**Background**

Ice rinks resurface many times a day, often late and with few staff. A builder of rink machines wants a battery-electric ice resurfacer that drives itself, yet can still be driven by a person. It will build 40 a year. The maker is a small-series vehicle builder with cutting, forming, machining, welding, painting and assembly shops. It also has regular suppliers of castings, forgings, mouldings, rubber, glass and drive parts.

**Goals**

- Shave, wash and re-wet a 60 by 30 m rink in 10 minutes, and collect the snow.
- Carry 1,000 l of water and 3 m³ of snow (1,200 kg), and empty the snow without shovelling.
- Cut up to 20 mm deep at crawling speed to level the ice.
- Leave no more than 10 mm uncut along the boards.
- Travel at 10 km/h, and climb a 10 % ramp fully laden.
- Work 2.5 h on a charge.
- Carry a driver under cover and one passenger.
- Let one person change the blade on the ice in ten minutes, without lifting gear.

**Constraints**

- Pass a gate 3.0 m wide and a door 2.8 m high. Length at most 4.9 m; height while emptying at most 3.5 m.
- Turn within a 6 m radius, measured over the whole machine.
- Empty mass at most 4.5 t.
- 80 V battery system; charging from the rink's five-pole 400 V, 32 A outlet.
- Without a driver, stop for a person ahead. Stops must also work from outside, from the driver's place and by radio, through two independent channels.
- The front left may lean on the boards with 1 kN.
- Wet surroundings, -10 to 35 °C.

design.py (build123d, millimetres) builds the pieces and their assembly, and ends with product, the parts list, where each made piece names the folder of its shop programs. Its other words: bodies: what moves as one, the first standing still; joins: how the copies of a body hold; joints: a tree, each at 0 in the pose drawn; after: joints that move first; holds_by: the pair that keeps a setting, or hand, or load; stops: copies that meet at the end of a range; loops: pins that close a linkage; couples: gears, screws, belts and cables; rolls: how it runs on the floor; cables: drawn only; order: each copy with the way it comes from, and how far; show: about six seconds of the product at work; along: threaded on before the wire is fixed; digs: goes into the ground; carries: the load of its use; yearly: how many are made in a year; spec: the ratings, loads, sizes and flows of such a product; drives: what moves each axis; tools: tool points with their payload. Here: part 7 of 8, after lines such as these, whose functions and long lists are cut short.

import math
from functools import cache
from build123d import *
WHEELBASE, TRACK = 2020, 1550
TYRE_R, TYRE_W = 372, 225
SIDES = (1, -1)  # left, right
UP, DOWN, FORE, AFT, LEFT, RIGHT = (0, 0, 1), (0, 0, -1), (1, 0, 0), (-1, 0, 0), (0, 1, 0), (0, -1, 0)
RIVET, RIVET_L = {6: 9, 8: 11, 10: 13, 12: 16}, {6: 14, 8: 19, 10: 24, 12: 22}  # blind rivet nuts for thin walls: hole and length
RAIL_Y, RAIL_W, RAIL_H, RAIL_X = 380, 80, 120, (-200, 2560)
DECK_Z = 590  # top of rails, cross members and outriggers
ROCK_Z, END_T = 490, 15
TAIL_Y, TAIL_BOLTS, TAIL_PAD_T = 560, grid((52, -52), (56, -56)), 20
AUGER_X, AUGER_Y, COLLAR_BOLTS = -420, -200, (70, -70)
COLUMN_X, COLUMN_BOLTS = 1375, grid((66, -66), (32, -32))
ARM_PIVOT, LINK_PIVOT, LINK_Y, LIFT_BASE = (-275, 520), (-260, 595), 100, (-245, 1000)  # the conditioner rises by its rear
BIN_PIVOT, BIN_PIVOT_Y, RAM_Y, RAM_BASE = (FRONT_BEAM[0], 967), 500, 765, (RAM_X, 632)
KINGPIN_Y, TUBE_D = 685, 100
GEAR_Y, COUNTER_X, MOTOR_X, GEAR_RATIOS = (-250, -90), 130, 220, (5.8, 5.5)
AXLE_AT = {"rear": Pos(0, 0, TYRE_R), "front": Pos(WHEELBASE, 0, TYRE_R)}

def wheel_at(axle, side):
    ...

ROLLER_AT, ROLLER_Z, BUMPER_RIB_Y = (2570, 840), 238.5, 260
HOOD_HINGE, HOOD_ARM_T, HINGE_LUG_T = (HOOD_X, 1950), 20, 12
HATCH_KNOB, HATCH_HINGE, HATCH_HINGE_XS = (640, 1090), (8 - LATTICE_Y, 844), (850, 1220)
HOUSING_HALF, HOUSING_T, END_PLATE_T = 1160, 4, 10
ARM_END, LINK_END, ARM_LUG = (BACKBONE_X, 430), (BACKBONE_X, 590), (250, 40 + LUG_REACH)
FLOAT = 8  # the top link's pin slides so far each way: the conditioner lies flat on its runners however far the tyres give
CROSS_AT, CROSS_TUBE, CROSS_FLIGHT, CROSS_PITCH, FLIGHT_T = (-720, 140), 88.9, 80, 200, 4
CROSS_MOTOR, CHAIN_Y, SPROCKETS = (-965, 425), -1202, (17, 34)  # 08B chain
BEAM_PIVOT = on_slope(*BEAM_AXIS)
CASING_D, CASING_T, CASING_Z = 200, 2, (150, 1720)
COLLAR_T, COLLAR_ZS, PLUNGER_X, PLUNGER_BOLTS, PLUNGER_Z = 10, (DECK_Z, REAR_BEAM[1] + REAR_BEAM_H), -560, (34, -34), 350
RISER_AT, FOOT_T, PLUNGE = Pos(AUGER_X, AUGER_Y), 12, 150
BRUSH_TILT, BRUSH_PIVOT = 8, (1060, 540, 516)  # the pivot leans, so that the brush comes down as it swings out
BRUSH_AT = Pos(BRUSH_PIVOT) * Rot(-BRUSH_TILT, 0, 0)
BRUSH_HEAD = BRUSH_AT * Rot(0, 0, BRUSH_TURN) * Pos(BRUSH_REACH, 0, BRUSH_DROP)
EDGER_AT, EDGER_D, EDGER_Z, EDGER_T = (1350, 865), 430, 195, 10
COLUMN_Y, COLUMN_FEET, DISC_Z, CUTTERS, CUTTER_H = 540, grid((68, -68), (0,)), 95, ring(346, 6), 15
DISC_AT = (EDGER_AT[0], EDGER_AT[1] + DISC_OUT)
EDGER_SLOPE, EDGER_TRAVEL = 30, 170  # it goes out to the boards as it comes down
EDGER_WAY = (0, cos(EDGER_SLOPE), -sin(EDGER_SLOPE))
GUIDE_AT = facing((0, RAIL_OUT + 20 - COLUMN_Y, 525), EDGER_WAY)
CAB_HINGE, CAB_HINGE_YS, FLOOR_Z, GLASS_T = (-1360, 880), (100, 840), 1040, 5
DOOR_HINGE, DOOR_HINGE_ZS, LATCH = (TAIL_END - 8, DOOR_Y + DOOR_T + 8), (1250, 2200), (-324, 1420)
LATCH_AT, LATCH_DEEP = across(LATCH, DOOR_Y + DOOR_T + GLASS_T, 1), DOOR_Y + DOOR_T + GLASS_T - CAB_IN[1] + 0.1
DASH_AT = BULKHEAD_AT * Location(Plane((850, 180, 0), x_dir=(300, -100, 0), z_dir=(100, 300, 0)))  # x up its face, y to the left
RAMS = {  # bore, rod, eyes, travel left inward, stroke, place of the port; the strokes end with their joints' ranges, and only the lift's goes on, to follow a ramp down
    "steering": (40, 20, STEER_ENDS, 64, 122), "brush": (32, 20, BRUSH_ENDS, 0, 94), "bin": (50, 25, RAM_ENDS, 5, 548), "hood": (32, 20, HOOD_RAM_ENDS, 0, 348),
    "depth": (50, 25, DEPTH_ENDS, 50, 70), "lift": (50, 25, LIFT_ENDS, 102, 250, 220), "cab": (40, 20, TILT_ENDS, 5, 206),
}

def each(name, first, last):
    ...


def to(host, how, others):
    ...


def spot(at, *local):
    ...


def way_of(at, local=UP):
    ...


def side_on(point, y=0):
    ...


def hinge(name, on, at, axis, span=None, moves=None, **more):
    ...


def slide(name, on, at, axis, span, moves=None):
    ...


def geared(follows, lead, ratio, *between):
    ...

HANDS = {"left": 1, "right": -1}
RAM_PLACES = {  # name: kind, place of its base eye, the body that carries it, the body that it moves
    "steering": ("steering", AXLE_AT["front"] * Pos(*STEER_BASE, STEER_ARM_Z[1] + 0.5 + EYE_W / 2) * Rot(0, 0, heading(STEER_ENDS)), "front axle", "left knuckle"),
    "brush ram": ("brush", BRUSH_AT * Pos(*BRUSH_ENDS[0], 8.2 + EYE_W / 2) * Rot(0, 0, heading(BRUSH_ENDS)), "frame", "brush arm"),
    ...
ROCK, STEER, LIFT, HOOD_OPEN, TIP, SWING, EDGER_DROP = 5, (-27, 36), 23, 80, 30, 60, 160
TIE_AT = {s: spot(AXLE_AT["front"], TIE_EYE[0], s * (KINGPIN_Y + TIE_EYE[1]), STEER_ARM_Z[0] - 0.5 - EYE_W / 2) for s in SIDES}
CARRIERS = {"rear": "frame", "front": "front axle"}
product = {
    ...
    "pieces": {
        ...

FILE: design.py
        "Wash pump": {"bought": "self-priming suction pump 24 V 150 W, 40 l/min", "material": "steel", "finish": "black paint", "grams": 4800},
        "Screw M6x20, thread lock": {"bought": "ISO7380 M6x20", "material": "stainless steel 304", "finish": "stainless steel"},
        "Depth actuator barrel": {"bought": "electric screw actuator 24 V 6 kN, stroke 70, self-locking, with position sensor", "material": "steel", "finish": "black paint", "grams": 2300},
        "Depth actuator rod": {"bought": "electric screw actuator 24 V 6 kN, stroke 70, self-locking, with position sensor", "material": "steel", "finish": "chrome", "grams": 1400},
        "Lift arm": {"folder": "lift_arm", "material": "structural steel S355", "finish": "black paint"},
        "Top link": {"folder": "top_link", "material": "mild steel S235", "finish": "black paint"},
        "Lift ram barrel": {"bought": "hydraulic cylinder 50/25, stroke 250, 160 bar, with load-holding valve and position sensor", "material": "steel", "finish": "black paint", "grams": 3600},
        "Lift ram rod": {"bought": "hydraulic cylinder 50/25, stroke 250, 160 bar, with load-holding valve and position sensor", "material": "steel", "finish": "chrome", "grams": 1733},
        "Tail end beam": {"folder": "tail_end_beam", "material": "aluminium 6061-T6", "finish": "#a6a7a5 paint"},
        "Tail beam": {"folder": "tail_beam", "material": "aluminium 6061-T6", "finish": "#a6a7a5 paint"},
        "Tail flange": {"folder": "tail_flange", "material": "aluminium 6061-T6", "finish": "#a6a7a5 paint"},
        "Tail hinge lug": {"folder": "tail_hinge_lug", "material": "aluminium 5052-H32", "finish": "#a6a7a5 paint"},
        "Alloy lug": {"folder": "alloy_lug", "material": "aluminium 5052-H32", "finish": "#a6a7a5 paint"},
        "Driver skirt": {"folder": "driver_skirt", "material": "aluminium 5052-H32", "finish": "#a6a7a5 paint"},
        "Passenger bench": {"folder": "passenger_bench", "material": "aluminium 5052-H32", "finish": "#6f706f paint"},
        "Partition": {"folder": "partition", "material": "aluminium 5052-H32", "finish": "#8b8c8a paint"},
        "Passenger step": {"folder": "passenger_step", "material": "aluminium 5052-H32", "finish": "#a6a7a5 paint"},
        "Bay wall": {"folder": "bay_wall", "material": "aluminium 5052-H32", "finish": "#a6a7a5 paint"},
        "Back wall": {"folder": "back_wall", "material": "aluminium 5052-H32", "finish": "#a6a7a5 paint"},
        "Guard back": {"folder": "guard_back", "material": "aluminium 5052-H32", "finish": "#a6a7a5 paint"},
        "Skirt": {"folder": "skirt", "material": "aluminium 5052-H32", "finish": "#a6a7a5 paint"},
        "Bay lid": {"folder": "bay_lid", "material": "aluminium 5052-H32", "finish": "#1455c8 paint"},
        "Rim post": {"folder": "rim_post", "material": "aluminium 6063-T6", "finish": "#1455c8 paint"},
        "Rim corner": {"folder": "rim_corner", "material": "aluminium 6063-T6", "finish": "#1455c8 paint"},
        "Rim rail": {"folder": "rim_rail", "material": "aluminium 6063-T6", "finish": "#1455c8 paint"},
        "Handrail": {"folder": "handrail", "material": "aluminium 5052-H32", "finish": "#cfd2d4 paint"},
        "Rivet nut M12": {"bought": "blind rivet nut M12, flush head, knurled", "material": "stainless steel 304", "finish": "stainless steel", "threads": [{"male": False, "d": 12, "pitch": 1.75, "from": [0, 0, 0], "to": [0, 0, -RIVET_L[12]]}]},
        "Grommet 24": {"bought": "rubber cable grommet for a hole of 24", "material": "rubber", "finish": "black rubber"},
        "Bay door": {"folder": "bay_door", "material": "aluminium 5052-H32", "finish": "#a6a7a5 paint"},
        "Auger cover side": {"folder": "auger_cover_side", "material": "aluminium 5052-H32", "finish": "#1455c8 paint"},
        "Auger cover": {"folder": "auger_cover", "material": "aluminium 5052-H32", "finish": "#1455c8 paint"},
        "Mast foot": {"folder": "mast_foot", "material": "mild steel S235", "finish": "black paint"},
        "Beacon mast": {"folder": "beacon_mast", "material": "structural steel S355", "finish": "black paint"},
        "Beacon": {"bought": "LED beacon 24 V 6 W for a 20 mm pole", "material": "PC", "finish": "#f0641e plastic", "grams": 220, "threads": [{"male": False, "d": 6, "pitch": 1, "from": [-16, 0, -16], "to": [-10, 0, -16]}]},
        "Tail lamp": {"bought": "LED tail lamp 24 V 2 W", "material": "PC", "finish": "red plastic", "grams": 90, "threads": [{"male": True, "d": 12, "pitch": 1.75, "from": [0, 0, 0], "to": [0, 0, -22]}]},
        "Stop button": {"bought": "emergency stop button, two channels, 24 V", "material": "PA6", "finish": "red plastic", "grams": 110, "threads": [{"male": True, "d": 22, "pitch": 1.5, "from": [0, 0, 0], "to": [0, 0, -18]}]},
        "Ring nut": {"bought": "ring nut of a push button, M22 x 1.5", "material": "PA6", "finish": "black plastic", "threads": [{"male": False, "d": 22, "pitch": 1.5, "from": [0, 0, 0], "to": [0, 0, 8]}]},
        "Passenger seat": {"bought": "sprung seat", "material": "foam", "finish": "#1b1b1d plastic", "grams": 17000},
        "Guard panel": {"folder": "guard_panel", "material": "ABS", "finish": "#a6a7a5 paint"},
        "Panel screw": {"bought": "flanged button head screw ISO 7380-2, M6 by 10, nylon patch", "material": "stainless steel 304", "finish": "stainless steel", "grams": 4, "threads": [{"male": True, "d": 6, "pitch": 1, "from": [0, 0, 0], "to": [0, 0, -10]}]},
        "Guard inset": {"folder": "guard_inset", "material": "ABS", "finish": "black plastic"},
        "Cab ram barrel": {"bought": "hydraulic cylinder 40/20, stroke 206, 160 bar, with load-holding valve", "material": "steel", "finish": "black paint", "grams": 2600},
        "Cab ram rod": {"bought": "hydraulic cylinder 40/20, stroke 206, 160 bar, with load-holding valve", "material": "steel", "finish": "chrome", "grams": 1066},
        "Cab sill": {"folder": "cab_sill", "material": "aluminium 6063-T6", "finish": "#cfd2d4 paint"},
        "Lower front pillar": {"folder": "lower_front_pillar", "material": "aluminium 6063-T6", "finish": "#cfd2d4 paint"},
        "Upper front pillar": {"folder": "upper_front_pillar", "material": "aluminium 6063-T6", "finish": "#cfd2d4 paint"},
        "Front roof rail": {"folder": "front_roof_rail", "material": "aluminium 6063-T6", "finish": "#cfd2d4 paint"},
        "Rear roof rail": {"folder": "rear_roof_rail", "material": "aluminium 6063-T6", "finish": "#cfd2d4 paint"},
        "Rear pillar": {"folder": "rear_pillar", "material": "aluminium 6063-T6", "finish": "#cfd2d4 paint"},
        "Cab cross tube": {"folder": "cab_cross_tube", "material": "aluminium 6063-T6", "finish": "#2c2e30 paint"},
        "Floor bearer": {"folder": "floor_bearer", "material": "aluminium 6063-T6", "finish": "#2c2e30 paint"},
        "Hinge pillar": {"folder": "hinge_pillar", "material": "aluminium 6063-T6", "finish": "#cfd2d4 paint"},
        "Cab floor": {"folder": "cab_floor", "material": "aluminium 5052-H32", "finish": "#2c2e30 paint"},
        "Cab step": {"folder": "cab_step", "material": "aluminium 5052-H32", "finish": "#cfd2d4 paint"},
        "Driver bench": {"folder": "driver_bench", "material": "aluminium 5052-H32", "finish": "#2c2e30 paint"},
        "Bench rib": {"folder": "bench_rib", "material": "aluminium 5052-H32", "finish": "#2c2e30 paint"},
        "Cab eye": {"folder": "cab_eye", "material": "aluminium 5052-H32", "finish": "#cfd2d4 paint"},
        "Dash": {"folder": "dash", "material": "aluminium 5052-H32", "finish": "#2c2e30 paint"},
        "Bulkhead": {"folder": "bulkhead", "material": "aluminium 5052-H32", "finish": "#2c2e30 paint"},
        "Cab side": {"folder": "cab_side", "material": "aluminium 5052-H32", "finish": "#a6a7a5 paint"},
        "Cab back": {"folder": "cab_back", "material": "aluminium 5052-H32", "finish": "#a6a7a5 paint"},
        "Cab roof": {"folder": "cab_roof", "material": "aluminium 5052-H32", "finish": "#cfd2d4 paint"},
        "Grommet 60": {"bought": "rubber cable grommet for a hole of 60", "material": "rubber", "finish": "black rubber"},
        "Steering unit": {"bought": "rotary steering valve with column, friction and wheel", "material": "steel", "finish": "black paint", "grams": 6500},
        "Steering wheel": {"bought": "rotary steering valve with column, friction and wheel", "material": "PA6", "finish": "#1455c8 plastic", "grams": 1400},
        "Display": {"bought": "7 inch touchscreen 24 V 8 W, CAN", "material": "PC", "finish": "black plastic", "grams": 750},
        "Joystick": {"bought": "CAN joystick with nine buttons, 24 V", "material": "PA6", "finish": "black plastic", "grams": 600},
        "Key switch": {"bought": "key switch 80 V 2 A", "material": "PA6", "finish": "black plastic", "grams": 70, "threads": [{"male": True, "d": 22, "pitch": 1.5, "from": [0, 0, 0], "to": [0, 0, -18]}]},
        "Drive pedal": {"bought": "electronic drive pedal, two channels, 24 V", "material": "steel", "finish": "black paint", "grams": 600},
        "Brake pedal": {"bought": "pedal-operated power brake valve, 160 bar to 60 bar", "material": "steel", "finish": "black paint", "grams": 2200},
        "Driver seat": {"bought": "sprung seat with headrest and seat switch", "material": "foam", "finish": "#1b1b1d plastic", "grams": 26000},
        "Windscreen": {"bought": "toughened safety glass 5 mm, cut to size: windscreen", "material": "glass", "finish": "clear"},
        "Side pane": {"bought": "toughened safety glass 5 mm, cut to size: side pane", "material": "glass", "finish": "clear"},
        "Back pane": {"bought": "toughened safety glass 5 mm, cut to size: back pane", "material": "glass", "finish": "clear"},
        "Door frame": {"folder": "door_frame", "material": "aluminium 5052-H32", "finish": "#cfd2d4 paint"},
        "Door pane": {"bought": "toughened safety glass 5 mm, cut to size: door pane", "material": "glass", "finish": "clear"},
        "Door seal": {"bought": "self-adhesive EPDM foam strip 15 x 3", "material": "foam", "finish": "black foam", "grams": 50},
        "Latch body": {"bought": "quarter-turn door latch with detents, for glass", "material": "zinc", "finish": "black plastic", "grams": 90, "threads": [{"male": True, "d": 20, "pitch": 1.5, "from": [0, 0, 0], "to": [0, 0, -18]}]},
        "Latch handle": {"bought": "quarter-turn door latch with detents, for glass", "material": "zinc", "finish": "black plastic", "grams": 160, "threads": [{"male": False, "d": 6, "pitch": 1, "from": [0, 0, -LATCH_DEEP - 3.8], "to": [0, 0, 8 - LATCH_DEEP]}]},
        "Panel nut": {"bought": "ISO4035 M20x1.5"},
        "Latch cam": {"bought": "latch cam with inner handle, 8 mm square", "material": "steel", "finish": "zinc steel", "grams": 95},
        "Hinge fixed leaf": {"bought": "stainless friction hinge 80 mm, 8 N m", "material": "stainless steel 304", "finish": "stainless steel", "grams": 160},
        "Hinge moving leaf": {"bought": "stainless friction hinge 80 mm, 8 N m", "material": "stainless steel 304", "finish": "stainless steel", "grams": 140},
        "Bumper": {"folder": "bumper", "material": "mild steel S235", "finish": "black paint"},
        "Bumper strut": {"folder": "bumper_strut", "material": "structural steel S355", "finish": "black paint"},
        "Bumper flange": {"folder": "bumper_flange", "material": "mild steel S235", "finish": "black paint"},
        "Bumper stay": {"folder": "bumper_stay", "material": "structural steel S355", "finish": "black paint"},
        "Bumper tie": {"folder": "bumper_tie", "material": "structural steel S355", "finish": "black paint"},
        "Bumper rib": {"folder": "bumper_rib", "material": "mild steel S235", "finish": "black paint"},
        "Scanner plate": {"folder": "scanner_plate", "material": "mild steel S235", "finish": "black paint"},
        "Safety scanner": {"bought": "safety laser scanner 24 V 4 W, 275 degrees, 9 m protective field, two safe outputs, IP65", "material": "aluminium", "finish": "black paint", "grams": 670},
        "Roller lug": {"folder": "roller_lug", "material": "mild steel S235", "finish": "#cfd2d4 paint"},
        "Guide roller": {"bought": "polyurethane guide wheel 270 x 90, bore 25", "material": "TPU", "finish": "#6b3220 plastic", "grams": 3200},
        "Hood tube": {"folder": "hood_tube", "material": "aluminium 6061-T6", "finish": "black paint"},
        "Hood arm": {"folder": "hood_arm", "material": "aluminium 5052-H32", "finish": "black paint"},
        "Hood ram lug": {"folder": "hood_ram_lug", "material": "aluminium 5052-H32", "finish": "black paint"},
        "Hood side rib": {"folder": "hood_side_rib", "material": "aluminium 5052-H32", "finish": "black paint"},
        "Lower hood bar": {"folder": "lower_hood_bar", "material": "aluminium 6063-T6", "finish": "black paint"},
        "Upper hood bar": {"folder": "upper_hood_bar", "material": "aluminium 6063-T6", "finish": "black paint"},
        "Hood centre rib": {"folder": "hood_centre_rib", "material": "aluminium 5052-H32", "finish": "black paint"},
        "Chin rib": {"folder": "chin_rib", "material": "aluminium 5052-H32", "finish": "black paint"},
        "Grille back": {"folder": "grille_back", "material": "aluminium 5052-H32", "finish": "black paint"},
        "Lower nose rib": {"folder": "lower_nose_rib", "material": "aluminium 5052-H32", "finish": "black paint"},
        "Lower corner rib": {"folder": "lower_corner_rib", "material": "aluminium 5052-H32", "finish": "black paint"},
        "Upper nose rib": {"folder": "upper_nose_rib", "material": "aluminium 5052-H32", "finish": "black paint"},
        "Upper corner rib": {"folder": "upper_corner_rib", "material": "aluminium 5052-H32", "finish": "black paint"},
        "Gate stay": {"folder": "gate_stay", "material": "aluminium 5052-H32", "finish": "black paint"},
        "Bin gate": {"folder": "bin_gate", "material": "aluminium 5052-H32", "finish": "black paint"},
        "Gate seal": {"bought": "self-adhesive EPDM foam strip 25 x 8", "material": "foam", "finish": "black foam", "grams": 110},
        "Left corner": {"folder": "left_corner", "material": "ABS", "finish": "#1455c8 paint"},
        "Right corner": {"folder": "right_corner", "material": "ABS", "finish": "#1455c8 paint"},
        "Nose panel": {"folder": "nose_panel", "material": "ABS", "finish": "#a6a7a5 paint"},
        "Chin panel": {"folder": "chin_panel", "material": "ABS", "finish": "#a6a7a5 paint"},
        "Grille": {"folder": "grille", "material": "stainless steel 304", "finish": "stainless steel"},
        "Head lamp": {"bought": "round LED head lamp 24 V 12 W", "material": "PC", "finish": "#f4f6fa plastic", "grams": 260, "threads": [{"male": True, "d": 20, "pitch": 1.5, "from": [0, 0, 0], "to": [0, 0, -18]}]},
        "Marker lamp": {"bought": "round LED marker lamp 24 V 2 W", "material": "PC", "finish": "#b9c4d6 plastic", "grams": 90, "threads": [{"male": True, "d": 20, "pitch": 1.5, "from": [0, 0, 0], "to": [0, 0, -18]}]},
        "Light strip": {"bought": "LED light strip 24 V 10 W, seven lenses", "material": "PC", "finish": "#e4e8ee plastic", "grams": 420},
        "Distance sensor": {"bought": "ultrasonic distance sensor 24 V", "material": "PBT", "finish": "black plastic", "grams": 30},
        "Hood top": {"folder": "hood_top", "material": "ABS", "finish": "#a6a7a5 paint"},
        "Rear roof panel": {"folder": "rear_roof_panel", "material": "ABS", "finish": "#a6a7a5 paint"},
        "Front roof panel": {"folder": "front_roof_panel", "material": "ABS", "finish": "#a6a7a5 paint"},
        "Middle roof panel": {"folder": "middle_roof_panel", "material": "ABS", "finish": "#a6a7a5 paint"},
        "Antenna": {"bought": "positioning antenna in its radome", "material": "ABS", "finish": "#a6a7a5 plastic", "grams": 900},
        "Screw M8x20, nylon patch": {"bought": "ISO7380 M8x20", "material": "stainless steel 304", "finish": "stainless steel"},
        "Left mirror": {"bought": "mirror 350 x 185 on a stalk, left", "material": "PP", "finish": "black plastic", "grams": 1500},
        "Right mirror": {"bought": "mirror 350 x 185 on a stalk, right", "material": "PP", "finish": "black plastic", "grams": 1500},
        "Screw M8x30, nylon patch": {"bought": "ISO7380 M8x30", "material": "stainless steel 304", "finish": "stainless steel"},
        "Filler": {"bought": "self-sealing water filler coupling on an M20 stem", "material": "stainless steel 304", "finish": "stainless steel", "grams": 600, "threads": [{"male": True, "d": 20, "pitch": 1.5, "from": [0, 0, 0], "to": [0, 0, -18]}]},
        "Side lamp": {"bought": "LED work lamp 24 V 6 W", "material": "PC", "finish": "black plastic", "grams": 180, "threads": [{"male": True, "d": 20, "pitch": 1.5, "from": [0, 0, 0], "to": [0, 0, -18]}]},
        "Charging socket": {"bought": "charging socket, five poles, 400 V 32 A", "material": "PA6", "finish": "#6e1f2a plastic", "grams": 260, "threads": [{"male": True, "d": 20, "pitch": 1.5, "from": [0, 0, 0], "to": [0, 0, -18]}]},
        "High panel mount": {"bought": "rubber mount 30 x 19 on an M8 stud, with an M6 insert", "material": "rubber", "finish": "black rubber", "grams": 30, "threads": [{"male": True, "d": 8, "pitch": 1.25, "from": [0, 0, 0], "to": [0, 0, -16]}, {"male": False, "d": 6, "pitch": 1, "from": [0, 0, 19], "to": [0, 0, 11]}]},
        "Low panel mount": {"bought": "rubber mount 30 x 15 on an M8 stud, with an M6 insert", "material": "rubber", "finish": "black rubber", "grams": 30, "threads": [{"male": True, "d": 8, "pitch": 1.25, "from": [0, 0, 0], "to": [0, 0, -16]}, {"male": False, "d": 6, "pitch": 1, "from": [0, 0, 15], "to": [0, 0, 7]}]},
        "Lock nut M8": {"bought": "ISO7040 M8"},
        "Left upper front panel": {"folder": "left_upper_front_panel", "material": "ABS", "finish": "#a6a7a5 paint"},
        "Left upper middle panel": {"folder": "left_upper_middle_panel", "material": "ABS", "finish": "#a6a7a5 paint"},
        "Left upper rear panel": {"folder": "left_upper_rear_panel", "material": "ABS", "finish": "#a6a7a5 paint"},
        "Left front band panel": {"folder": "left_front_band_panel", "material": "ABS", "finish": "#1455c8 paint"},
        "Left rear band panel": {"folder": "left_rear_band_panel", "material": "ABS", "finish": "#1455c8 paint"},
        "Left fender panel": {"folder": "left_fender_panel", "material": "ABS", "finish": "#a6a7a5 paint"},
        "Left waist panel": {"folder": "left_waist_panel", "material": "ABS", "finish": "#a6a7a5 paint"},
        "Left sill panel": {"folder": "left_sill_panel", "material": "ABS", "finish": "#1455c8 paint"},
        "Sill flap": {"folder": "sill_flap", "material": "ABS", "finish": "#1455c8 paint"},
        "Left quarter panel": {"folder": "left_quarter_panel", "material": "ABS", "finish": "#1455c8 paint"},
        "Right upper front panel": {"folder": "right_upper_front_panel", "material": "ABS", "finish": "#a6a7a5 paint"},
        "Right upper middle panel": {"folder": "right_upper_middle_panel", "material": "ABS", "finish": "#a6a7a5 paint"},
        "Right upper rear panel": {"folder": "right_upper_rear_panel", "material": "ABS", "finish": "#a6a7a5 paint"},
        "Right front band panel": {"folder": "right_front_band_panel", "material": "ABS", "finish": "#1455c8 paint"},
        "Right rear band panel": {"folder": "right_rear_band_panel", "material": "ABS", "finish": "#1455c8 paint"},
        "Right fender panel": {"folder": "right_fender_panel", "material": "ABS", "finish": "#a6a7a5 paint"},
        "Right waist panel": {"folder": "right_waist_panel", "material": "ABS", "finish": "#a6a7a5 paint"},
        "Right sill panel": {"folder": "right_sill_panel", "material": "ABS", "finish": "#1455c8 paint"},
        "Right quarter panel": {"folder": "right_quarter_panel", "material": "ABS", "finish": "#1455c8 paint"},
        "Pillar panel": {"folder": "pillar_panel", "material": "ABS", "finish": "#a6a7a5 paint"},
        "Pillar cap": {"folder": "pillar_cap", "material": "ABS", "finish": "#1455c8 paint"},
        "Swan neck foot": {"bought": "concealed swan-neck friction hinge, 3 N m", "material": "stainless steel 304", "finish": "stainless steel", "grams": 70},
        "Swan neck": {"bought": "concealed swan-neck friction hinge, 3 N m", "material": "stainless steel 304", "finish": "stainless steel", "grams": 90},
        "Hatch": {"folder": "hatch", "material": "ABS", "finish": "#a6a7a5 plastic"},
        "Knob": {"bought": "knob M8", "material": "PA6", "finish": "black plastic", "grams": 25, "threads": [{"male": True, "d": 8, "pitch": 1.25, "from": [0, 0, 0], "to": [0, 0, -14]}]},
    },
    "bodies": {
        "frame": ["Left rail-1"],
        "rear differential": ["Differential-1"],
        "rear countershaft": ["Countershaft-1"],
        "rear rotor": ["Input pinion-1", "Traction rotor-1"],
        "rear left wheel": ["Hub-1", "Rim-1", "Tyre-1", *each("Bolt M16x25", 1, 6), "Hubcap-1", "Cap knob-1"],
        "rear right wheel": ["Hub-2", "Rim-2", "Tyre-2", *each("Bolt M16x25", 7, 12), "Hubcap-2", "Cap knob-2"],
        "front axle": ["Traction stator-2", *each("Bolt M10x30, thread lock", 5, 8), "Front axle-1", "Axle bush-1", "Axle bush-2", "Cylinder pin-1", "Clip-1"],
        "front differential": ["Differential-2"],
        "front countershaft": ["Countershaft-2"],
        "front rotor": ["Input pinion-2", "Traction rotor-2"],
        "left knuckle": ["Hub bearing-5", "Hub bearing-6", "Left knuckle-1", "Cylinder pin-2", "Clip-2"],
        "right knuckle": ["Hub bearing-7", "Hub bearing-8", "Right knuckle-1"],
        "tie rod": ["Tie rod-1"],
        "front left wheel": ["Hub-3", "Rim-3", "Tyre-3", *each("Bolt M16x25", 13, 18), "Hubcap-3", "Cap knob-3"],
        "front right wheel": ["Hub-4", "Rim-4", "Tyre-4", *each("Bolt M16x25", 19, 24), "Hubcap-4", "Cap knob-4"],
        "steering barrel": ["Steering ram barrel-1"],
        "steering rod": ["Steering ram rod-1"],
        "brush arm": ["Cylinder pin-4", "Clip-4", "Bolt M10x25, thread lock-5", "Bolt M10x25, thread lock-6", "Brush lever-1", "Pivot boss-1", "Brush arm-1", "Brush plate-1", "Pivot bush-1",
            "Brush motor-1"],
        "brush": ["Brush shaft-1", "Brush-1", "Spring pin-1"],
        "brush ram barrel": ["Brush ram barrel-1"],
        "brush ram rod": ["Brush ram rod-1"],
        "edger": [*each("Bolt M10x25, thread lock", 7, 12), "Edger slide-1", "Edger deck-1", "Edger guard-1", "Edger shield-1", "Edger skirt-1", *each("Board roller", 1, 3), "Edger stator-1"],
        "edger disc": ["Spring pin-2", "Edger rotor-1", "Edger disc-1", "Edger hub-1", *each("Cutter", 1, 6)],
        "left bin ram barrel": ["Bin ram barrel-1"],
        "right bin ram barrel": ["Bin ram barrel-2"],
        "left bin ram rod": ["Bin ram rod-1"],
        "right bin ram rod": ["Bin ram rod-2"],
        "bin": [*each("Lug", 5, 12), *each("Long rivet nut M8", 1, 8), *each("Rivet nut M8", 15, 32), *each("Cylinder pin", 7, 10), "Cylinder pin-21", "Cylinder pin-22", *each("Clip", 7, 10), "Clip-21", "Clip-22",
            "Pivot boss-2", "Pivot boss-3", "Pivot bush-2", "Pivot bush-3", "Bin floor-1", "Bin runner-1", "Bin runner-2", *each("Bin rib", 1, 6), *each("Outer bin rib", 1, 12), "Bin eye-1",
            "Bin eye-2", "Bin back-1", "Bin sill-1", "Bin side-1", "Bin side-2", "Bin side rail-1", "Bin side rail-2", "Left top rail-1", "Right top rail-1", "Bin brow-1", *each("Hood hinge lug", 1, 4),
            "Bin liner-1", *each("Wide washer", 1, 8), *each("Screw M8x25, thread lock", 3, 10), "Rear roof panel-1", "Front roof panel-1", "Middle roof panel-1", "Antenna-1",
            *each("Screw M8x20, nylon patch", 10, 23), "Left mirror-1", "Right mirror-1", *each("Screw M8x30, nylon patch", 1, 4)],
        "left hood ram barrel": ["Hood ram barrel-1"],
        "right hood ram barrel": ["Hood ram barrel-2"],
        "left hood ram rod": ["Hood ram rod-1"],
        "right hood ram rod": ["Hood ram rod-2"],
        "vertical auger": ["Spring pin-3", "Bearing ring-1", "Riser core-1", "Riser flight-1", "Thrower-1", "Thrower-2", "Riser foot-1", "Riser coupling-1", "Vertical auger rotor-1",
            "Balance weight-1", "Balance weight-2", "Set screw, thread lock-1"],
        "plunger": ["Plunger rod-1", "Plunger shoe-1"],
        "conditioner": [*each("Rivet nut M8", 33, 38), "Lock nut M20-6", "Lock nut M20-7", "Cylinder pin-11", "Clip-11", *each("Bolt M10x25, thread lock", 17, 20),
            "Screw M6x12, thread lock-43", "Screw M6x12, thread lock-44", "Pivot pin-6", "Pivot pin-7", *each("Screw M8x25, thread lock", 11, 24), "Flange bearing-2",
            "Flange bearing-3", "Housing-1", "Backbone-1", *each("Arm hitch", 1, 4), "Link hitch-1", "Link hitch-2", "Actuator lug-1", "Actuator lug-2", "Left end plate-1", "Wash bar-1",
            "Suction bar-1", "Water bar-1", "Spray hood-1", "Towel bar-1", "Short nipple-1", "Short nipple-2", "Long nipple-1", "Right end plate-1", *each("Cover post", 1, 3),
            *each("Bolt M12x40", 1, 4), *each("Lock nut M12", 1, 4), "Cross auger stator-1", "Chain-1", "Chain tensioner-1", "Left runner-1", "Right runner-1", "Chain cover-1",
            "Chain cover rim-1", *each("Screw M8x20, nylon patch", 1, 3), "Rivet nut M6-5", "Rivet nut M6-6", "Squeegee-1", "Clamp strip-1", "Clamp strip-2", "Towel-1",
            *each("Screw M8x20, nylon patch", 4, 9), "Wash pump-1", "Screw M6x20, thread lock-5", "Screw M6x20, thread lock-6", *each("Trough rib", 1, 3), "Auger trough-1",
            "Levelling slide-1", "Levelling slide-2", *each("Bolt M10x20, nylon patch", 1, 4), "Levelling screw-1", "Levelling screw-2", "Blade valve-1", *each("Step rib", 1, 3),
            "Rivet nut M6-3", "Rivet nut M6-4", "Screw M6x20, thread lock-3", "Screw M6x20, thread lock-4"],
        "link pin": ["Pivot pin-9", "Lock nut M20-9"],
        "cross auger": ["Spring pin-5", "Bearing ring-2", "Bearing ring-3", "Set screw, thread lock-2", "Set screw, thread lock-3", "Cross auger tube-1", *each("Paddle", 1, 4),
            "Left flight-1", "Left stub-1", "Right flight-1", "Right stub-1", "Auger sprocket-1"],
        "blade beam": ["Cylinder pin-12", "Clip-12", "Blade bed-1", "Blade heel-1", "Beam tube-1", "Beam end-1", "Beam end-2", "Depth lever-1", "Depth lever-2", "Blade-1", "Blade clamp-1",
            "Blade stop-1", "Snow lip-1", *each("Clamp cylinder", 1, 7), "Shoulder screw-1", "Shoulder screw-2"],
        "cross auger rotor": ["Spring pin-4", "Cross auger rotor-1", "Motor sprocket-1"],
        "depth actuator barrel": ["Depth actuator barrel-1"],
        "depth actuator rod": ["Depth actuator rod-1"],
        "left arm": ["Lug-13", "Lug-14", "Cylinder pin-15", "Clip-15", "Pivot boss-4", "Pivot boss-5", "Pivot bush-4", "Pivot bush-5", "Lift arm-1"],
        "right arm": ["Lug-15", "Lug-16", "Cylinder pin-16", "Clip-16", "Pivot boss-6", "Pivot boss-7", "Pivot bush-6", "Pivot bush-7", "Lift arm-2"],
        "top link": ["Pivot boss-8", "Pivot boss-9", "Pivot bush-8", "Pivot bush-9", "Top link-1"],
        "left lift ram barrel": ["Lift ram barrel-1"],
        "right lift ram barrel": ["Lift ram barrel-2"],
        "left lift ram rod": ["Lift ram rod-1"],
        "right lift ram rod": ["Lift ram rod-2"],
        "cab ram barrel": ["Cab ram barrel-1"],
        "cab ram rod": ["Cab ram rod-1"],
        "cab": [*each("Rivet nut M8", 43, 50), "Cylinder pin-20", "Clip-20", *each("Screw M8x25, thread lock", 31, 38), *each("Rivet nut M6", 18, 35),
            *each("Screw M6x20, thread lock", 18, 35), "Stop button-3", "Ring nut-3", "Ring nut-4", "Cab sill-1", "Cab sill-2", "Lower front pillar-1", "Lower front pillar-2",
            "Upper front pillar-1", "Upper front pillar-2", "Front roof rail-1", "Front roof rail-2", "Rear roof rail-1", "Rear roof rail-2", "Rear pillar-1", *each("Cab cross tube", 1, 8),
            "Floor bearer-1", "Floor bearer-2", "Hinge pillar-1", "Cab floor-1", "Cab step-1", "Driver bench-1", "Bench rib-1", "Bench rib-2", "Cab eye-1", "Cab eye-2", "Dash-1",
            "Bulkhead-1", "Cab side-1", "Cab back-1", "Cab roof-1", "Grommet 60-1", "Steering unit-1", "Display-1", "Display-2", "Joystick-1", "Key switch-1", "Drive pedal-1",
            "Brake pedal-1", "Driver seat-1", "Windscreen-1", "Side pane-1", "Back pane-1", "Hinge fixed leaf-1", "Hinge fixed leaf-2"],
        "steering wheel": ["Steering wheel-1"],
        "door": [*each("Screw M6x12, thread lock", 45, 48), "Door frame-1", "Door pane-1", "Door seal-1", "Latch body-1", "Panel nut-1", "Hinge moving leaf-1", "Hinge moving leaf-2"],
        "door latch": ["Panel screw-5", "Latch handle-1", "Latch cam-1"],
        "guide roller": ["Guide roller-1"],
        "hood": ["Cylinder pin-23", "Cylinder pin-24", "Clip-23", "Clip-24", *each("Panel nut", 2, 7), "Hood tube-1", "Hood arm-1", "Hood arm-2", *each("Hood ram lug", 1, 4),
            "Hood side rib-1", "Hood side rib-2", "Lower hood bar-1", "Upper hood bar-1", "Hood centre rib-1", "Chin rib-1", "Chin rib-2", "Grille back-1", "Lower nose rib-1",
            "Lower nose rib-2", "Lower corner rib-1", "Lower corner rib-2", "Upper nose rib-1", "Upper nose rib-2", "Upper corner rib-1", "Upper corner rib-2", "Gate stay-1", "Gate stay-2",
            "Bin gate-1", "Gate seal-1", "Left corner-1", "Right corner-1", "Nose panel-1", "Chin panel-1", "Grille-1", *each("Screw M6x12, thread lock", 51, 54), *each("Head lamp", 1, 4), "Marker lamp-1",
            "Marker lamp-2", "Light strip-1", "Light strip-2", "Distance sensor-1", "Distance sensor-2", "Hood top-1"],
        "hatch": ["Lock nut M8-54", "Swan neck-1", "Swan neck-2", "Hatch-1", "Knob-1"],
    },
    "joins": [
        *to("Left rail-1", "weld", ["Rear cross member-1", "Tank cross member-1", "Tank cross member-2", "Manifold cross member-1", *each("Cross member", 1, 4), "Outrigger-1", "Outrigger-3", "Ram outrigger-1",
            "Rail cap-1", "Bumper hanger-1", "Hanger gusset-1", "Axle seat-1", "Battery seat-1", "Battery seat-3", "Valve shelf-1", "Rear post-1", "Hoop post-1", "Front post-1",
            "Lower brush cheek-1", "Upper brush cheek-1", "Brush ram lug-1"]),
        *to("Rear cross member-1", "weld", ["Right rail-1", "Rail cap-1", "Rail cap-2", "Link cheek-1", "Link cheek-2"]),
        *to("Tank cross member-1", "weld", ["Right rail-1"]),
        *to("Tank cross member-2", "weld", ["Right rail-1"]),
        *to("Manifold cross member-1", "weld", ["Right rail-1"]),
        *to("Cross member-1", "weld", ["Right rail-1"]),
        *to("Cross member-2", "weld", ["Right rail-1", "Rock cheek-1"]),
        *to("Cross member-3", "weld", ["Right rail-1", "Rock cheek-2"]),
        *to("Cross member-4", "weld", ["Right rail-1"]),
        *to("Right rail-1", "weld", ["Outrigger-2", "Outrigger-4", "Ram outrigger-2", "Rail cap-2", "Bumper hanger-2", "Hanger gusset-2", "Axle seat-2", "Battery seat-2", "Battery seat-4",
            "Water shelf-1", "Rear post-2", "Hoop post-2", "Front post-2"]),
        *to("Rail cap-1", "weld", ["Arm cheek-1", "Arm cheek-2", "Rear post-1"]),
        *to("Rail cap-2", "weld", ["Arm cheek-3", "Arm cheek-4", "Rear post-2"]),
        *to("Bumper hanger-1", "weld", ["Hanger gusset-1"]),
        *to("Bumper hanger-2", "weld", ["Hanger gusset-2"]),
        *to("Rear post-1", "weld", ["Rear beam-1"]),
        *to("Rear post-2", "weld", ["Rear beam-1"]),
        *to("Hoop post-1", "weld", ["Hoop beam-1"]),
        *to("Hoop post-2", "weld", ["Hoop beam-1"]),
        *to("Front post-1", "weld", ["Front beam-1"]),
        *to("Front post-2", "weld", ["Front beam-1"]),
        *to("Rear beam-1", "weld", ["Tail pad-1", "Tail pad-2", *each("Lift lug", 1, 4), "Left side frame-1", "Right side frame-1"]),
        *to("Hoop beam-1", "weld", ["Panel post-1", "Panel post-2", "Rear upright-1", "Rear upright-2", "Left side frame-1", "Right side frame-1"]),
        *to("Front beam-1", "weld", [*each("Bin cheek", 1, 4), "Left side frame-1", "Right side frame-1"]),
        *to("Ram outrigger-1", "weld", ["Lug-1", "Lug-2", "Left side frame-1"]),
        *to("Ram outrigger-2", "weld", ["Lug-3", "Lug-4", "Right side frame-1"]),
        *to("Outrigger-3", "weld", ["Front upright-1", "Left side frame-1"]),
        *to("Outrigger-4", "weld", ["Front upright-2", "Right side frame-1"]),
        *to("Outrigger-1", "weld", ["Left side frame-1"]),
        *to("Rear upright-1", "weld", ["Left side frame-1"]),
        *to("Front upright-1", "weld", ["Left side frame-1"]),
        *to("Outrigger-2", "weld", ["Right side frame-1"]),
        *to("Rear upright-2", "weld", ["Right side frame-1"]),
        *to("Front upright-2", "weld", ["Right side frame-1"]),
        *to("Left rail-1", "glue", ["Axle buffer-1"]),
        *to("Right rail-1", "glue", ["Axle buffer-2"]),
        *to("Hoop beam-1", "glue", ["Rest pad-1", "Rest pad-2"]),
        *to("Hoop post-1", "glue", ["Rest pad-3"]),
        *to("Hoop post-2", "glue", ["Rest pad-4"]),
        *to("Front beam-1", "glue", ["Rest pad-5", "Rest pad-6"]),
        *to("Tank cross member-1", "crimp", ["Rivet nut M8-1", "Rivet nut M8-2"]),
        *to("Tank cross member-2", "crimp", ["Rivet nut M8-3", "Rivet nut M8-4"]),
        *to("Outrigger-1", "crimp", ["Rivet nut M8-5"]),
        *to("Outrigger-2", "crimp", ["Rivet nut M8-6"]),
        *to("Outrigger-3", "crimp", ["Rivet nut M8-7"]),
        *to("Outrigger-4", "crimp", ["Rivet nut M8-8"]),
        *to("Hoop beam-1", "crimp", [*each("Rivet nut M8", 9, 12)]),
        *to("Panel post-1", "crimp", ["Rivet nut M8-13"]),
        *to("Panel post-2", "crimp", ["Rivet nut M8-14"]),
        *to("Rear cross member-1", "crimp", ["Rivet nut M10-1", "Rivet nut M10-2"]),
        *to("Rear beam-1", "crimp", ["Long rivet nut M10-1", "Long rivet nut M10-2"]),
        *to("Left rail-1", "crimp", [*each("Long rivet nut M10", 3, 6)]),
        *to("Input pinion-1", "press", ["Traction rotor-1"]),
        *to("Input pinion-2", "press", ["Traction rotor-2"]),
        *to("Front axle-1", "press", ["Axle bush-1", "Axle bush-2"]),
        *to("Valve block-1", "press", [*each("Expander plug", 1, 10)]),
        *to("Manifold cross member-1", "crimp", ["Rivet nut M6-1", "Rivet nut M6-2"]),
        *to("Oil tank floor-1", "weld", ["Oil tank wall-1", "Oil tank wall-2"]),
        *to("Oil tank wall-1", "weld", ["Oil tank wall-2", "Oil tank lid-1"]),
        *to("Oil tank wall-2", "weld", ["Oil tank lid-1"]),
        *to("Brush lever-1", "weld", ["Pivot boss-1", "Brush arm-1"]),
        *to("Brush arm-1", "weld", ["Brush plate-1"]),
        *to("Pivot boss-1", "press", ["Pivot bush-1"]),
        *to("Brush shaft-1", "press", ["Spring pin-1"]),
        *to("Brush-1", "press", ["Spring pin-1"]),
        *to("Edger deck-1", "weld", ["Edger guard-1", "Edger shield-1"]),
        *to("Edger guard-1", "glue", ["Edger skirt-1"]),
        *to("Edger disc-1", "weld", ["Edger hub-1"]),
        *to("Edger rotor-1", "press", ["Spring pin-2"]),
        *to("Edger hub-1", "press", ["Spring pin-2"]),
        *to("Left water tank-1", "weld", ["Tank boss-1", "Tank boss-2"]),
        *to("Right water tank-1", "weld", [*each("Tank boss", 3, 5)]),
        *to("Bin floor-1", "weld", ["Bin runner-1", "Bin runner-2", *each("Bin rib", 1, 6), *each("Outer bin rib", 1, 12), "Bin back-1", "Bin side-1", "Bin side-2"]),
        *to("Bin runner-1", "weld", [*each("Bin rib", 1, 6), "Outer bin rib-1", "Outer bin rib-3", "Outer bin rib-5", "Outer bin rib-7", "Outer bin rib-9", "Outer bin rib-11", "Bin eye-1"]),
        *to("Bin runner-2", "weld", [*each("Bin rib", 1, 6), "Outer bin rib-2", "Outer bin rib-4", "Outer bin rib-6", "Outer bin rib-8", "Outer bin rib-10", "Outer bin rib-12", "Bin eye-2"]),
        *to("Bin eye-1", "weld", ["Pivot boss-2"]),
        *to("Bin eye-2", "weld", ["Pivot boss-3"]),
        *to("Outer bin rib-1", "weld", ["Bin side-1"]),
        *to("Outer bin rib-3", "weld", ["Bin side-1"]),
        *to("Outer bin rib-5", "weld", ["Bin side-1"]),
        *to("Outer bin rib-7", "weld", ["Bin side-1"]),
        *to("Outer bin rib-9", "weld", ["Bin side-1"]),
        *to("Outer bin rib-11", "weld", ["Bin side-1"]),
        *to("Bin back-1", "weld", ["Bin side-1", "Bin side-2"]),
        *to("Bin sill-1", "weld", ["Bin floor-1", "Bin side-1", "Bin side-2"]),
        *to("Outer bin rib-2", "weld", ["Bin side-2"]),
        *to("Outer bin rib-4", "weld", ["Bin side-2"]),
        *to("Outer bin rib-6", "weld", ["Bin side-2"]),
        *to("Outer bin rib-8", "weld", ["Bin side-2"]),
        *to("Outer bin rib-10", "weld", ["Bin side-2"]),
        *to("Outer bin rib-12", "weld", ["Bin side-2"]),
        *to("Bin side-1", "weld", ["Bin side rail-1", "Left top rail-1", "Bin brow-1"]),

        *to("Bin side-2", "weld", ["Bin side rail-2", "Right top rail-1", "Bin brow-1"]),
        *to("Bin brow-1", "weld", [*each("Hood hinge lug", 1, 4)]),
        *to("Bin side rail-1", "weld", ["Lug-5", "Lug-6", "Lug-9", "Lug-10"]),
        *to("Bin side rail-2", "weld", ["Lug-7", "Lug-8", "Lug-11", "Lug-12"]),
        *to("Pivot boss-2", "press", ["Pivot bush-2"]),
        *to("Pivot boss-3", "press", ["Pivot bush-3"]),
        *to("Bin runner-1", "crimp", ["Long rivet nut M8-1", "Long rivet nut M8-3", "Long rivet nut M8-5", "Long rivet nut M8-7"]),
        *to("Bin runner-2", "crimp", ["Long rivet nut M8-2", "Long rivet nut M8-4", "Long rivet nut M8-6", "Long rivet nut M8-8"]),
        *to("Left top rail-1", "crimp", ["Rivet nut M8-15", "Rivet nut M8-17", "Rivet nut M8-19", "Rivet nut M8-21", "Rivet nut M8-23", "Rivet nut M8-25", "Rivet nut M8-27",
            "Rivet nut M8-29", "Rivet nut M8-31"]),
        *to("Right top rail-1", "crimp", ["Rivet nut M8-16", "Rivet nut M8-18", "Rivet nut M8-20", "Rivet nut M8-22", "Rivet nut M8-24", "Rivet nut M8-26", "Rivet nut M8-28",
            "Rivet nut M8-30", "Rivet nut M8-32"]),
        *to("Auger casing-1", "weld", ["Upper collar-1", "Lower collar-1", "Casing foot-1", "Casing flange-1", "Spout strip-1", "Spout strip-2", "Spout side-1", "Spout side-2"]),
        *to("Spout strip-1", "weld", ["Spout side-1", "Spout side-2"]),
        *to("Spout strip-2", "weld", ["Spout side-1", "Spout side-2", "Wash outlet-1"]),
        *to("Riser core-1", "weld", ["Riser flight-1", "Thrower-1", "Thrower-2", "Balance weight-1", "Balance weight-2", "Riser foot-1", "Riser coupling-1"]),
        *to("Riser coupling-1", "press", ["Spring pin-3"]),
        *to("Vertical auger rotor-1", "press", ["Spring pin-3"]),
        *to("Housing-1", "weld", ["Backbone-1", "Actuator lug-1", "Actuator lug-2", "Left end plate-1", "Spray hood-1", "Right end plate-1"]),
        *to("Backbone-1", "weld", [*each("Arm hitch", 1, 4), "Link hitch-1", "Link hitch-2", "Actuator lug-1", "Actuator lug-2", "Left end plate-1", "Right end plate-1"]),
        *to("Housing-1", "weld", [*each("Trough rib", 1, 3), *each("Step rib", 1, 3)]),
        *to("Auger trough-1", "weld", [*each("Trough rib", 1, 3), "Left end plate-1", "Right end plate-1"]),
        *to("Left end plate-1", "weld", ["Wash bar-1", "Suction bar-1", "Water bar-1", "Spray hood-1", "Towel bar-1"]),
        *to("Wash bar-1", "weld", ["Short nipple-1", "Right end plate-1"]),
        *to("Water bar-1", "weld", ["Short nipple-2", "Right end plate-1"]),
        *to("Suction bar-1", "weld", ["Long nipple-1", "Right end plate-1"]),
        *to("Spray hood-1", "weld", ["Right end plate-1"]),
        *to("Towel bar-1", "weld", ["Right end plate-1"]),
        *to("Right end plate-1", "weld", [*each("Cover post", 1, 3)]),
        *to("Cross auger tube-1", "weld", [*each("Paddle", 1, 4), "Left flight-1", "Left stub-1", "Right flight-1", "Right stub-1"]),
        *to("Blade bed-1", "weld", ["Blade heel-1", "Blade stop-1", "Beam tube-1", "Beam end-1", "Beam end-2", "Depth lever-1", "Depth lever-2"]),
        *to("Beam tube-1", "weld", ["Beam end-1", "Beam end-2"]),
        *to("Blade clamp-1", "weld", ["Snow lip-1"]),
        *to("Blade clamp-1", "clamp", ["Blade-1"]),
        *to("Cross auger rotor-1", "press", ["Spring pin-4"]),
        *to("Motor sprocket-1", "press", ["Spring pin-4"]),
        *to("Right stub-1", "press", ["Spring pin-5"]),
        *to("Auger sprocket-1", "press", ["Spring pin-5"]),
        *to("Chain cover-1", "weld", ["Chain cover rim-1"]),
        *to("Housing-1", "crimp", [*each("Rivet nut M8", 33, 38), "Rivet nut M6-5", "Rivet nut M6-6", "Rivet nut M6-3", "Rivet nut M6-4"]),
        *to("Lift arm-1", "weld", ["Pivot boss-4", "Pivot boss-5", "Lug-13", "Lug-14"]),
        *to("Pivot boss-4", "press", ["Pivot bush-4"]),
        *to("Pivot boss-5", "press", ["Pivot bush-5"]),
        *to("Lift arm-2", "weld", ["Pivot boss-6", "Pivot boss-7", "Lug-15", "Lug-16"]),
        *to("Pivot boss-6", "press", ["Pivot bush-6"]),
        *to("Pivot boss-7", "press", ["Pivot bush-7"]),
        *to("Top link-1", "weld", ["Pivot boss-8", "Pivot boss-9"]),
        *to("Pivot boss-8", "press", ["Pivot bush-8"]),
        *to("Pivot boss-9", "press", ["Pivot bush-9"]),
        *to("Tail end beam-1", "weld", ["Tail beam-1", "Tail beam-2", *each("Tail hinge lug", 1, 4), "Partition-1", "Back wall-1"]),
        *to("Tail beam-1", "weld", ["Tail flange-1", "Alloy lug-1", "Alloy lug-2", "Driver skirt-1"]),
        *to("Tail beam-2", "weld", ["Tail flange-2", "Passenger bench-1"]),
        *to("Passenger bench-1", "weld", ["Partition-1", "Passenger step-1", "Back wall-1", "Guard back-1"]),
        *to("Partition-1", "weld", ["Passenger step-1", "Bay wall-1", "Back wall-1"]),
        *to("Guard back-1", "weld", ["Skirt-1", "Handrail-1"]),
        *to("Bay wall-1", "weld", ["Bay lid-1"]),
        *to("Back wall-1", "weld", ["Rim post-1", "Rim corner-1", "Rim rail-1"]),
        *to("Rim post-1", "weld", ["Rim corner-1"]),
        *to("Rim corner-1", "weld", ["Rim rail-1"]),
        *to("Passenger bench-1", "crimp", [*each("Rivet nut M8", 39, 42)]),
        *to("Rim post-1", "crimp", ["Long rivet nut M8-9", "Long rivet nut M8-10"]),
        *to("Bay wall-1", "crimp", [*each("Rivet nut M6", 7, 12)]),
        *to("Tail end beam-1", "crimp", ["Rivet nut M12-1", "Rivet nut M12-2", "Rivet nut M6-16", "Rivet nut M6-17"]),
        *to("Tail end beam-1", "press", ["Grommet 24-1", "Grommet 24-2"]),
        *to("Back wall-1", "press", ["Grommet 24-3"]),
        *to("Auger cover side-1", "weld", ["Auger cover-1"]),
        *to("Auger cover side-1", "crimp", [*each("Rivet nut M6", 13, 15)]),
        *to("Mast foot-1", "weld", ["Beacon mast-1"]),
        *to("Guard panel-1", "glue", ["Guard inset-1"]),
        *to("Tail beam-1", "glue", ["Rest pad-7"]),
        *to("Cab sill-1", "weld", ["Lower front pillar-1", "Rear pillar-1", "Cab cross tube-1", "Cab cross tube-2", "Cab side-1"]),
        *to("Lower front pillar-1", "weld", ["Upper front pillar-1", "Cab cross tube-6", "Cab cross tube-7", "Cab floor-1", "Bulkhead-1", "Cab side-1"]),
        *to("Upper front pillar-1", "weld", ["Front roof rail-1", "Cab cross tube-8"]),
        *to("Front roof rail-1", "weld", ["Rear roof rail-1", "Cab cross tube-8", "Cab roof-1"]),
        *to("Rear roof rail-1", "weld", ["Rear pillar-1", "Cab cross tube-5", "Cab roof-1"]),
        *to("Rear pillar-1", "weld", ["Cab cross tube-1", *each("Cab cross tube", 3, 5), "Cab floor-1", "Cab side-1", "Cab back-1"]),
        *to("Cab cross tube-3", "weld", ["Floor bearer-1", "Floor bearer-2", "Hinge pillar-1", "Cab floor-1", "Cab back-1"]),
        *to("Cab cross tube-6", "weld", ["Floor bearer-1", "Floor bearer-2", "Lower front pillar-2"]),
        *to("Cab cross tube-1", "weld", ["Cab sill-2", "Hinge pillar-1", "Cab eye-1", "Cab eye-2"]),
        *to("Cab cross tube-2", "weld", ["Cab sill-2", "Cab step-1"]),
        *to("Cab cross tube-7", "weld", ["Lower front pillar-2", "Bulkhead-1"]),
        *to("Cab sill-2", "weld", ["Lower front pillar-2", "Hinge pillar-1", "Cab step-1"]),
        *to("Cab cross tube-8", "weld", ["Upper front pillar-2", "Front roof rail-2"]),
        *to("Lower front pillar-2", "weld", ["Upper front pillar-2", "Cab floor-1", "Bulkhead-1"]),
        *to("Upper front pillar-2", "weld", ["Front roof rail-2"]),
        *to("Cab cross tube-5", "weld", ["Rear roof rail-2", "Hinge pillar-1"]),
        *to("Front roof rail-2", "weld", ["Rear roof rail-2", "Cab roof-1"]),
        *to("Cab cross tube-4", "weld", ["Hinge pillar-1", "Cab back-1"]),
        *to("Rear roof rail-2", "weld", ["Hinge pillar-1", "Cab roof-1"]),
        *to("Floor bearer-1", "weld", ["Cab floor-1"]),
        *to("Floor bearer-2", "weld", ["Cab floor-1"]),
        *to("Hinge pillar-1", "weld", ["Cab floor-1", "Cab roof-1"]),
        *to("Cab floor-1", "weld", ["Cab step-1", "Driver bench-1"]),
        *to("Driver bench-1", "weld", ["Bench rib-1", "Bench rib-2"]),
        *to("Dash-1", "weld", ["Bulkhead-1"]),
        *to("Dash-1", "crimp", [*each("Rivet nut M8", 43, 46), *each("Rivet nut M6", 18, 27)]),
        *to("Driver bench-1", "crimp", [*each("Rivet nut M8", 47, 50)]),
        *to("Cab floor-1", "crimp", [*each("Rivet nut M6", 28, 31)]),
        *to("Hinge pillar-1", "crimp", [*each("Rivet nut M6", 32, 35)]),
        *to("Bulkhead-1", "press", ["Grommet 60-1"]),
        *to("Upper front pillar-1", "glue", ["Windscreen-1", "Side pane-1"]),
        *to("Upper front pillar-2", "glue", ["Windscreen-1"]),
        *to("Lower front pillar-1", "glue", ["Side pane-1"]),
        *to("Front roof rail-1", "glue", ["Side pane-1"]),
        *to("Rear roof rail-1", "glue", ["Side pane-1"]),
        *to("Rear pillar-1", "glue", ["Side pane-1", "Back pane-1"]),
        *to("Cab cross tube-4", "glue", ["Back pane-1"]),
        *to("Cab cross tube-5", "glue", ["Back pane-1"]),
        *to("Door frame-1", "glue", ["Door pane-1", "Door seal-1"]),
        *to("Bumper-1", "weld", ["Bumper strut-1", "Bumper strut-2", "Bumper stay-1", "Bumper stay-2", "Bumper tie-1", "Bumper rib-1", "Bumper rib-2", "Roller lug-1", "Roller lug-2"]),
        *to("Bumper strut-1", "weld", ["Bumper flange-1", "Bumper stay-1", "Bumper tie-1"]),
        *to("Bumper strut-2", "weld", ["Bumper flange-2", "Bumper stay-2", "Bumper tie-1"]),
        *to("Bumper tie-1", "weld", ["Scanner plate-1"]),
        *to("Roller lug-1", "weld", ["Pivot boss-10"]),
        *to("Roller lug-2", "weld", ["Pivot boss-11"]),
        *to("Pivot boss-10", "press", ["Pivot bush-10"]),
        *to("Hood tube-1", "weld", ["Hood arm-1", "Hood arm-2", *each("Hood ram lug", 1, 4), "Hood side rib-1", "Hood side rib-2", "Hood centre rib-1", "Gate stay-1", "Gate stay-2"]),
        *to("Hood side rib-1", "weld", ["Lower hood bar-1", "Upper hood bar-1", "Lower corner rib-1", "Upper corner rib-1"]),
        *to("Hood side rib-2", "weld", ["Lower hood bar-1", "Upper hood bar-1", "Lower corner rib-2", "Upper corner rib-2"]),
        *to("Lower hood bar-1", "weld", ["Hood centre rib-1", "Chin rib-1", "Chin rib-2"]),
        *to("Upper hood bar-1", "weld", ["Hood centre rib-1", "Gate stay-1", "Gate stay-2"]),
        *to("Hood centre rib-1", "weld", ["Grille back-1", "Lower nose rib-1", "Lower nose rib-2", "Upper nose rib-1", "Upper nose rib-2"]),
        *to("Chin rib-1", "weld", ["Grille back-1"]),
        *to("Chin rib-2", "weld", ["Grille back-1"]),
        *to("Gate stay-1", "weld", ["Bin gate-1"]),
        *to("Gate stay-2", "weld", ["Bin gate-1"]),
        *to("Bin gate-1", "glue", ["Gate seal-1"]),
        *to("Hood side rib-1", "glue", ["Left corner-1"]),
        *to("Lower corner rib-1", "glue", ["Left corner-1"]),
        *to("Upper corner rib-1", "glue", ["Left corner-1"]),
        *to("Hood side rib-2", "glue", ["Right corner-1"]),
        *to("Lower corner rib-2", "glue", ["Right corner-1"]),
        *to("Upper corner rib-2", "glue", ["Right corner-1"]),
        *to("Hood centre rib-1", "glue", ["Nose panel-1", "Chin panel-1", "Hood top-1"]),
        *to("Lower nose rib-1", "glue", ["Nose panel-1"]),
        *to("Lower nose rib-2", "glue", ["Nose panel-1"]),
        *to("Upper nose rib-1", "glue", ["Nose panel-1"]),
        *to("Upper nose rib-2", "glue", ["Nose panel-1"]),
        *to("Chin rib-1", "glue", ["Chin panel-1"]),
        *to("Chin rib-2", "glue", ["Chin panel-1"]),
        *to("Nose panel-1", "glue", ["Light strip-1", "Light strip-2"]),
        *to("Chin panel-1", "glue", ["Distance sensor-1", "Distance sensor-2"]),
        *to("Hood arm-1", "glue", ["Hood top-1"]),
        *to("Hood arm-2", "glue", ["Hood top-1"]),
        *to("Middle roof panel-1", "glue", ["Antenna-1"]),
        *to("High panel mount-8", "glue", ["Left upper front panel-1"]),
        *to("Low panel mount-1", "glue", ["Left upper middle panel-1"]),
        *to("Low panel mount-2", "glue", ["Left upper rear panel-1"]),
        *to("Low panel mount-3", "glue", ["Left upper rear panel-1"]),
        *to("High panel mount-9", "glue", ["Left front band panel-1"]),
        *to("High panel mount-10", "glue", ["Left front band panel-1"]),
        *to("High panel mount-11", "glue", ["Left rear band panel-1"]),
        *to("High panel mount-12", "glue", ["Left rear band panel-1"]),
        *to("High panel mount-13", "glue", ["Left fender panel-1"]),
        *to("High panel mount-14", "glue", ["Left fender panel-1"]),
        *to("High panel mount-15", "glue", ["Left fender panel-1"]),
        *to("High panel mount-16", "glue", ["Left sill panel-1"]),
        *to("High panel mount-17", "glue", ["Left sill panel-1"]),
        *to("Low panel mount-4", "glue", ["Left sill panel-1"]),
        *to("Low panel mount-5", "glue", ["Left sill panel-1"]),
        *to("Low panel mount-6", "glue", ["Left sill panel-1"]),
        *to("High panel mount-18", "glue", ["Left quarter panel-1"]),
        *to("High panel mount-19", "glue", ["Left quarter panel-1"]),
        *to("High panel mount-20", "glue", ["Left quarter panel-1"]),
        *to("High panel mount-28", "glue", ["Right upper front panel-1"]),
        *to("Low panel mount-7", "glue", ["Right upper middle panel-1"]),
        *to("Low panel mount-8", "glue", ["Right upper rear panel-1"]),
        *to("Low panel mount-9", "glue", ["Right upper rear panel-1"]),
        *to("High panel mount-29", "glue", ["Right front band panel-1"]),
        *to("High panel mount-30", "glue", ["Right front band panel-1"]),
        *to("High panel mount-31", "glue", ["Right rear band panel-1"]),
        *to("High panel mount-32", "glue", ["Right rear band panel-1"]),
        *to("High panel mount-33", "glue", ["Right fender panel-1"]),
        *to("High panel mount-34", "glue", ["Right fender panel-1"]),
        *to("High panel mount-35", "glue", ["Right fender panel-1"]),
        *to("High panel mount-36", "glue", ["Right sill panel-1"]),
        *to("High panel mount-37", "glue", ["Right sill panel-1"]),
        *to("Low panel mount-10", "glue", ["Right sill panel-1"]),
        *to("Low panel mount-11", "glue", ["Right sill panel-1"]),
        *to("Low panel mount-12", "glue", ["Right sill panel-1"]),
        *to("High panel mount-38", "glue", ["Right quarter panel-1"]),
        *to("High panel mount-39", "glue", ["Right quarter panel-1"]),
        *to("Low panel mount-13", "glue", ["Pillar cap-1"]),
        *to("Low panel mount-14", "glue", ["Pillar cap-1"]),
        *to("Right waist panel-1", "glue", ["Swan neck foot-1", "Swan neck foot-2"]),
        *to("Swan neck-1", "glue", ["Hatch-1"]),
        *to("Swan neck-2", "glue", ["Hatch-1"]),
    ],
    "joints": [
        hinge("axle rock", "frame", (WHEELBASE, 0, ROCK_Z), FORE, (-ROCK, ROCK), "front axle", holds_by="load"),
        hinge("steer", "front axle", (WHEELBASE, KINGPIN_Y, TYRE_R), UP, STEER, "left knuckle"),
        hinge("right knuckle", "front axle", (WHEELBASE, -KINGPIN_Y, TYRE_R), UP),
        hinge("tie rod", "left knuckle", TIE_AT[1], UP),
        *[hinge(f"{axle} {hand} wheel", "frame" if axle == "rear" else f"{hand} knuckle", spot(wheel_at(axle, s), 0, 0, -20), LEFT) for axle in AXLE_AT for hand, s in HANDS.items()],
        *[hinge(f"{axle} {shaft}", on, spot(AXLE_AT[axle], x, GEAR_Y[1], 0), LEFT) for axle, on in CARRIERS.items() for shaft, x in (("differential", 0), ("countershaft", COUNTER_X), ("rotor", MOTOR_X))],
        hinge("lift", "frame", side_on(ARM_PIVOT, RAIL_Y), LEFT, (0, LIFT), "left arm"),
        hinge("conditioner", "left arm", side_on(ARM_END, RAIL_Y), LEFT),
        hinge("right arm", "frame", side_on(ARM_PIVOT, -RAIL_Y), LEFT),
        hinge("top link", "frame", side_on(LINK_PIVOT, LINK_Y), LEFT),
        {**slide("float", "conditioner", side_on(LINK_END, LINK_Y), FORE, (-FLOAT, FLOAT), "link pin"), "holds_by": "load", "after": {"lift": LIFT}},
        hinge("blade depth", "conditioner", side_on(BEAM_PIVOT), LEFT, (-3, 8), "blade beam"),
        hinge("cross auger", "conditioner", side_on(CROSS_AT), LEFT),
        hinge("cross auger rotor", "conditioner", side_on(CROSS_MOTOR, -HOUSING_HALF), LEFT),
        hinge("vertical auger", "frame", (AUGER_X, AUGER_Y, CASING_Z[1]), UP),
        slide("plunger", "frame", (PLUNGER_X, AUGER_Y, DECK_Z), DOWN, (0, PLUNGE)),
        hinge("bin tip", "frame", side_on(BIN_PIVOT), LEFT, (0, TIP), "bin", after={"hood": HOOD_OPEN}),
        hinge("hood", "bin", side_on(HOOD_HINGE), RIGHT, (0, HOOD_OPEN)),
        hinge("brush swing", "frame", BRUSH_PIVOT, way_of(BRUSH_AT, DOWN), (0, SWING), "brush arm"),
        hinge("brush", "brush arm", spot(BRUSH_HEAD, 0, 0, 0), way_of(BRUSH_AT)),
        slide("edger slide", "frame", spot(Pos(COLUMN_X, COLUMN_Y) * GUIDE_AT, 0, 0, 135), EDGER_WAY, (0, EDGER_TRAVEL), "edger"),
        hinge("edger disc", "edger", (*DISC_AT, EDGER_Z), UP),
        hinge("cab tilt", "frame", side_on(CAB_HINGE, TAIL_Y), RIGHT, (0, 25), "cab"),
        hinge("steering wheel", "cab", spot(DASH_AT, 0, TAIL_Y, 0), way_of(DASH_AT), holds_by=["Steering unit-1", "Steering wheel-1"]),
        hinge("door", "cab", (*DOOR_HINGE, DOOR_HINGE_ZS[0]), UP, (0, 90), holds_by=["Hinge fixed leaf-1", "Hinge moving leaf-1"], after={"door latch": 90}),
        hinge("door latch", "door", spot(LATCH_AT, 0, 0, 0), LEFT, holds_by=["Latch body-1", "Latch handle-1"]),
        hinge("hatch", "frame", (HATCH_HINGE_XS[0], *HATCH_HINGE), FORE, (0, 70), holds_by=["Swan neck foot-1", "Swan neck-1"]),
        hinge("guide roller", "frame", (*ROLLER_AT, ROLLER_Z - 38), UP),
        *[hinge(f"{name} barrel", on, spot(at, 0, 0, 0), way_of(at)) for name, (_, at, on, _) in RAM_PLACES.items()],
        *[slide(f"{name} rod", f"{name} barrel", spot(at, 0, 0, 0), way_of(at, FORE), (-RAMS[kind][3], RAMS[kind][4] - RAMS[kind][3])) for name, (kind, at, _, _) in RAM_PLACES.items()],
    ],
    "loops": [
        {"between": ["tie rod", "right knuckle"], "at": TIE_AT[-1], "axis": UP},
        {"between": ["right arm", "conditioner"], "at": side_on(ARM_END, -RAIL_Y), "axis": LEFT},
        {"between": ["top link", "link pin"], "at": side_on(LINK_END, LINK_Y), "axis": LEFT},
        *[{"between": [f"{name} rod", moved], "at": spot(at, math.dist(*RAMS[kind][2]), 0, 0), "axis": way_of(at)} for name, (kind, at, _, moved) in RAM_PLACES.items()],
    ],
    "couples": [
        *[couple for k, axle in enumerate(AXLE_AT, 1) for couple in (
            geared(f"{axle} differential", f"{axle} left wheel", 1, f"Differential-{k}", f"Hub-{2 * k - 1}"),
            geared(f"{axle} right wheel", f"{axle} differential", 1, f"Hub-{2 * k}", f"Differential-{k}"),
            geared(f"{axle} countershaft", f"{axle} differential", -GEAR_RATIOS[0], f"Countershaft-{k}", f"Differential-{k}"),
            geared(f"{axle} rotor", f"{axle} countershaft", -GEAR_RATIOS[1], f"Input pinion-{k}", f"Countershaft-{k}"),
        )],
        {"follows": "cross auger rotor", "drive": "cross auger", "between": ["Motor sprocket-1", "Auger sprocket-1"], "belt": "Chain-1"},
    ],
    "stops": [
        {"joint": "axle rock", "at": ROCK, "between": ["Front axle-1", "Axle buffer-1"]},
        {"joint": "axle rock", "at": -ROCK, "between": ["Front axle-1", "Axle buffer-2"]},
        {"joint": "door", "at": 90, "between": ["Hinge moving leaf-1", "Hinge fixed leaf-1"]},
        *[{"joint": "float", "at": s * FLOAT, "between": ["Pivot pin-9", "Link hitch-1"]} for s in SIDES],
        {"joint": "bin tip", "at": 0, "between": ["Bin runner-1", "Rest pad-1"]},
        {"joint": "cab tilt", "at": 0, "between": ["Cab cross tube-2", "Rest pad-7"]},
    ],
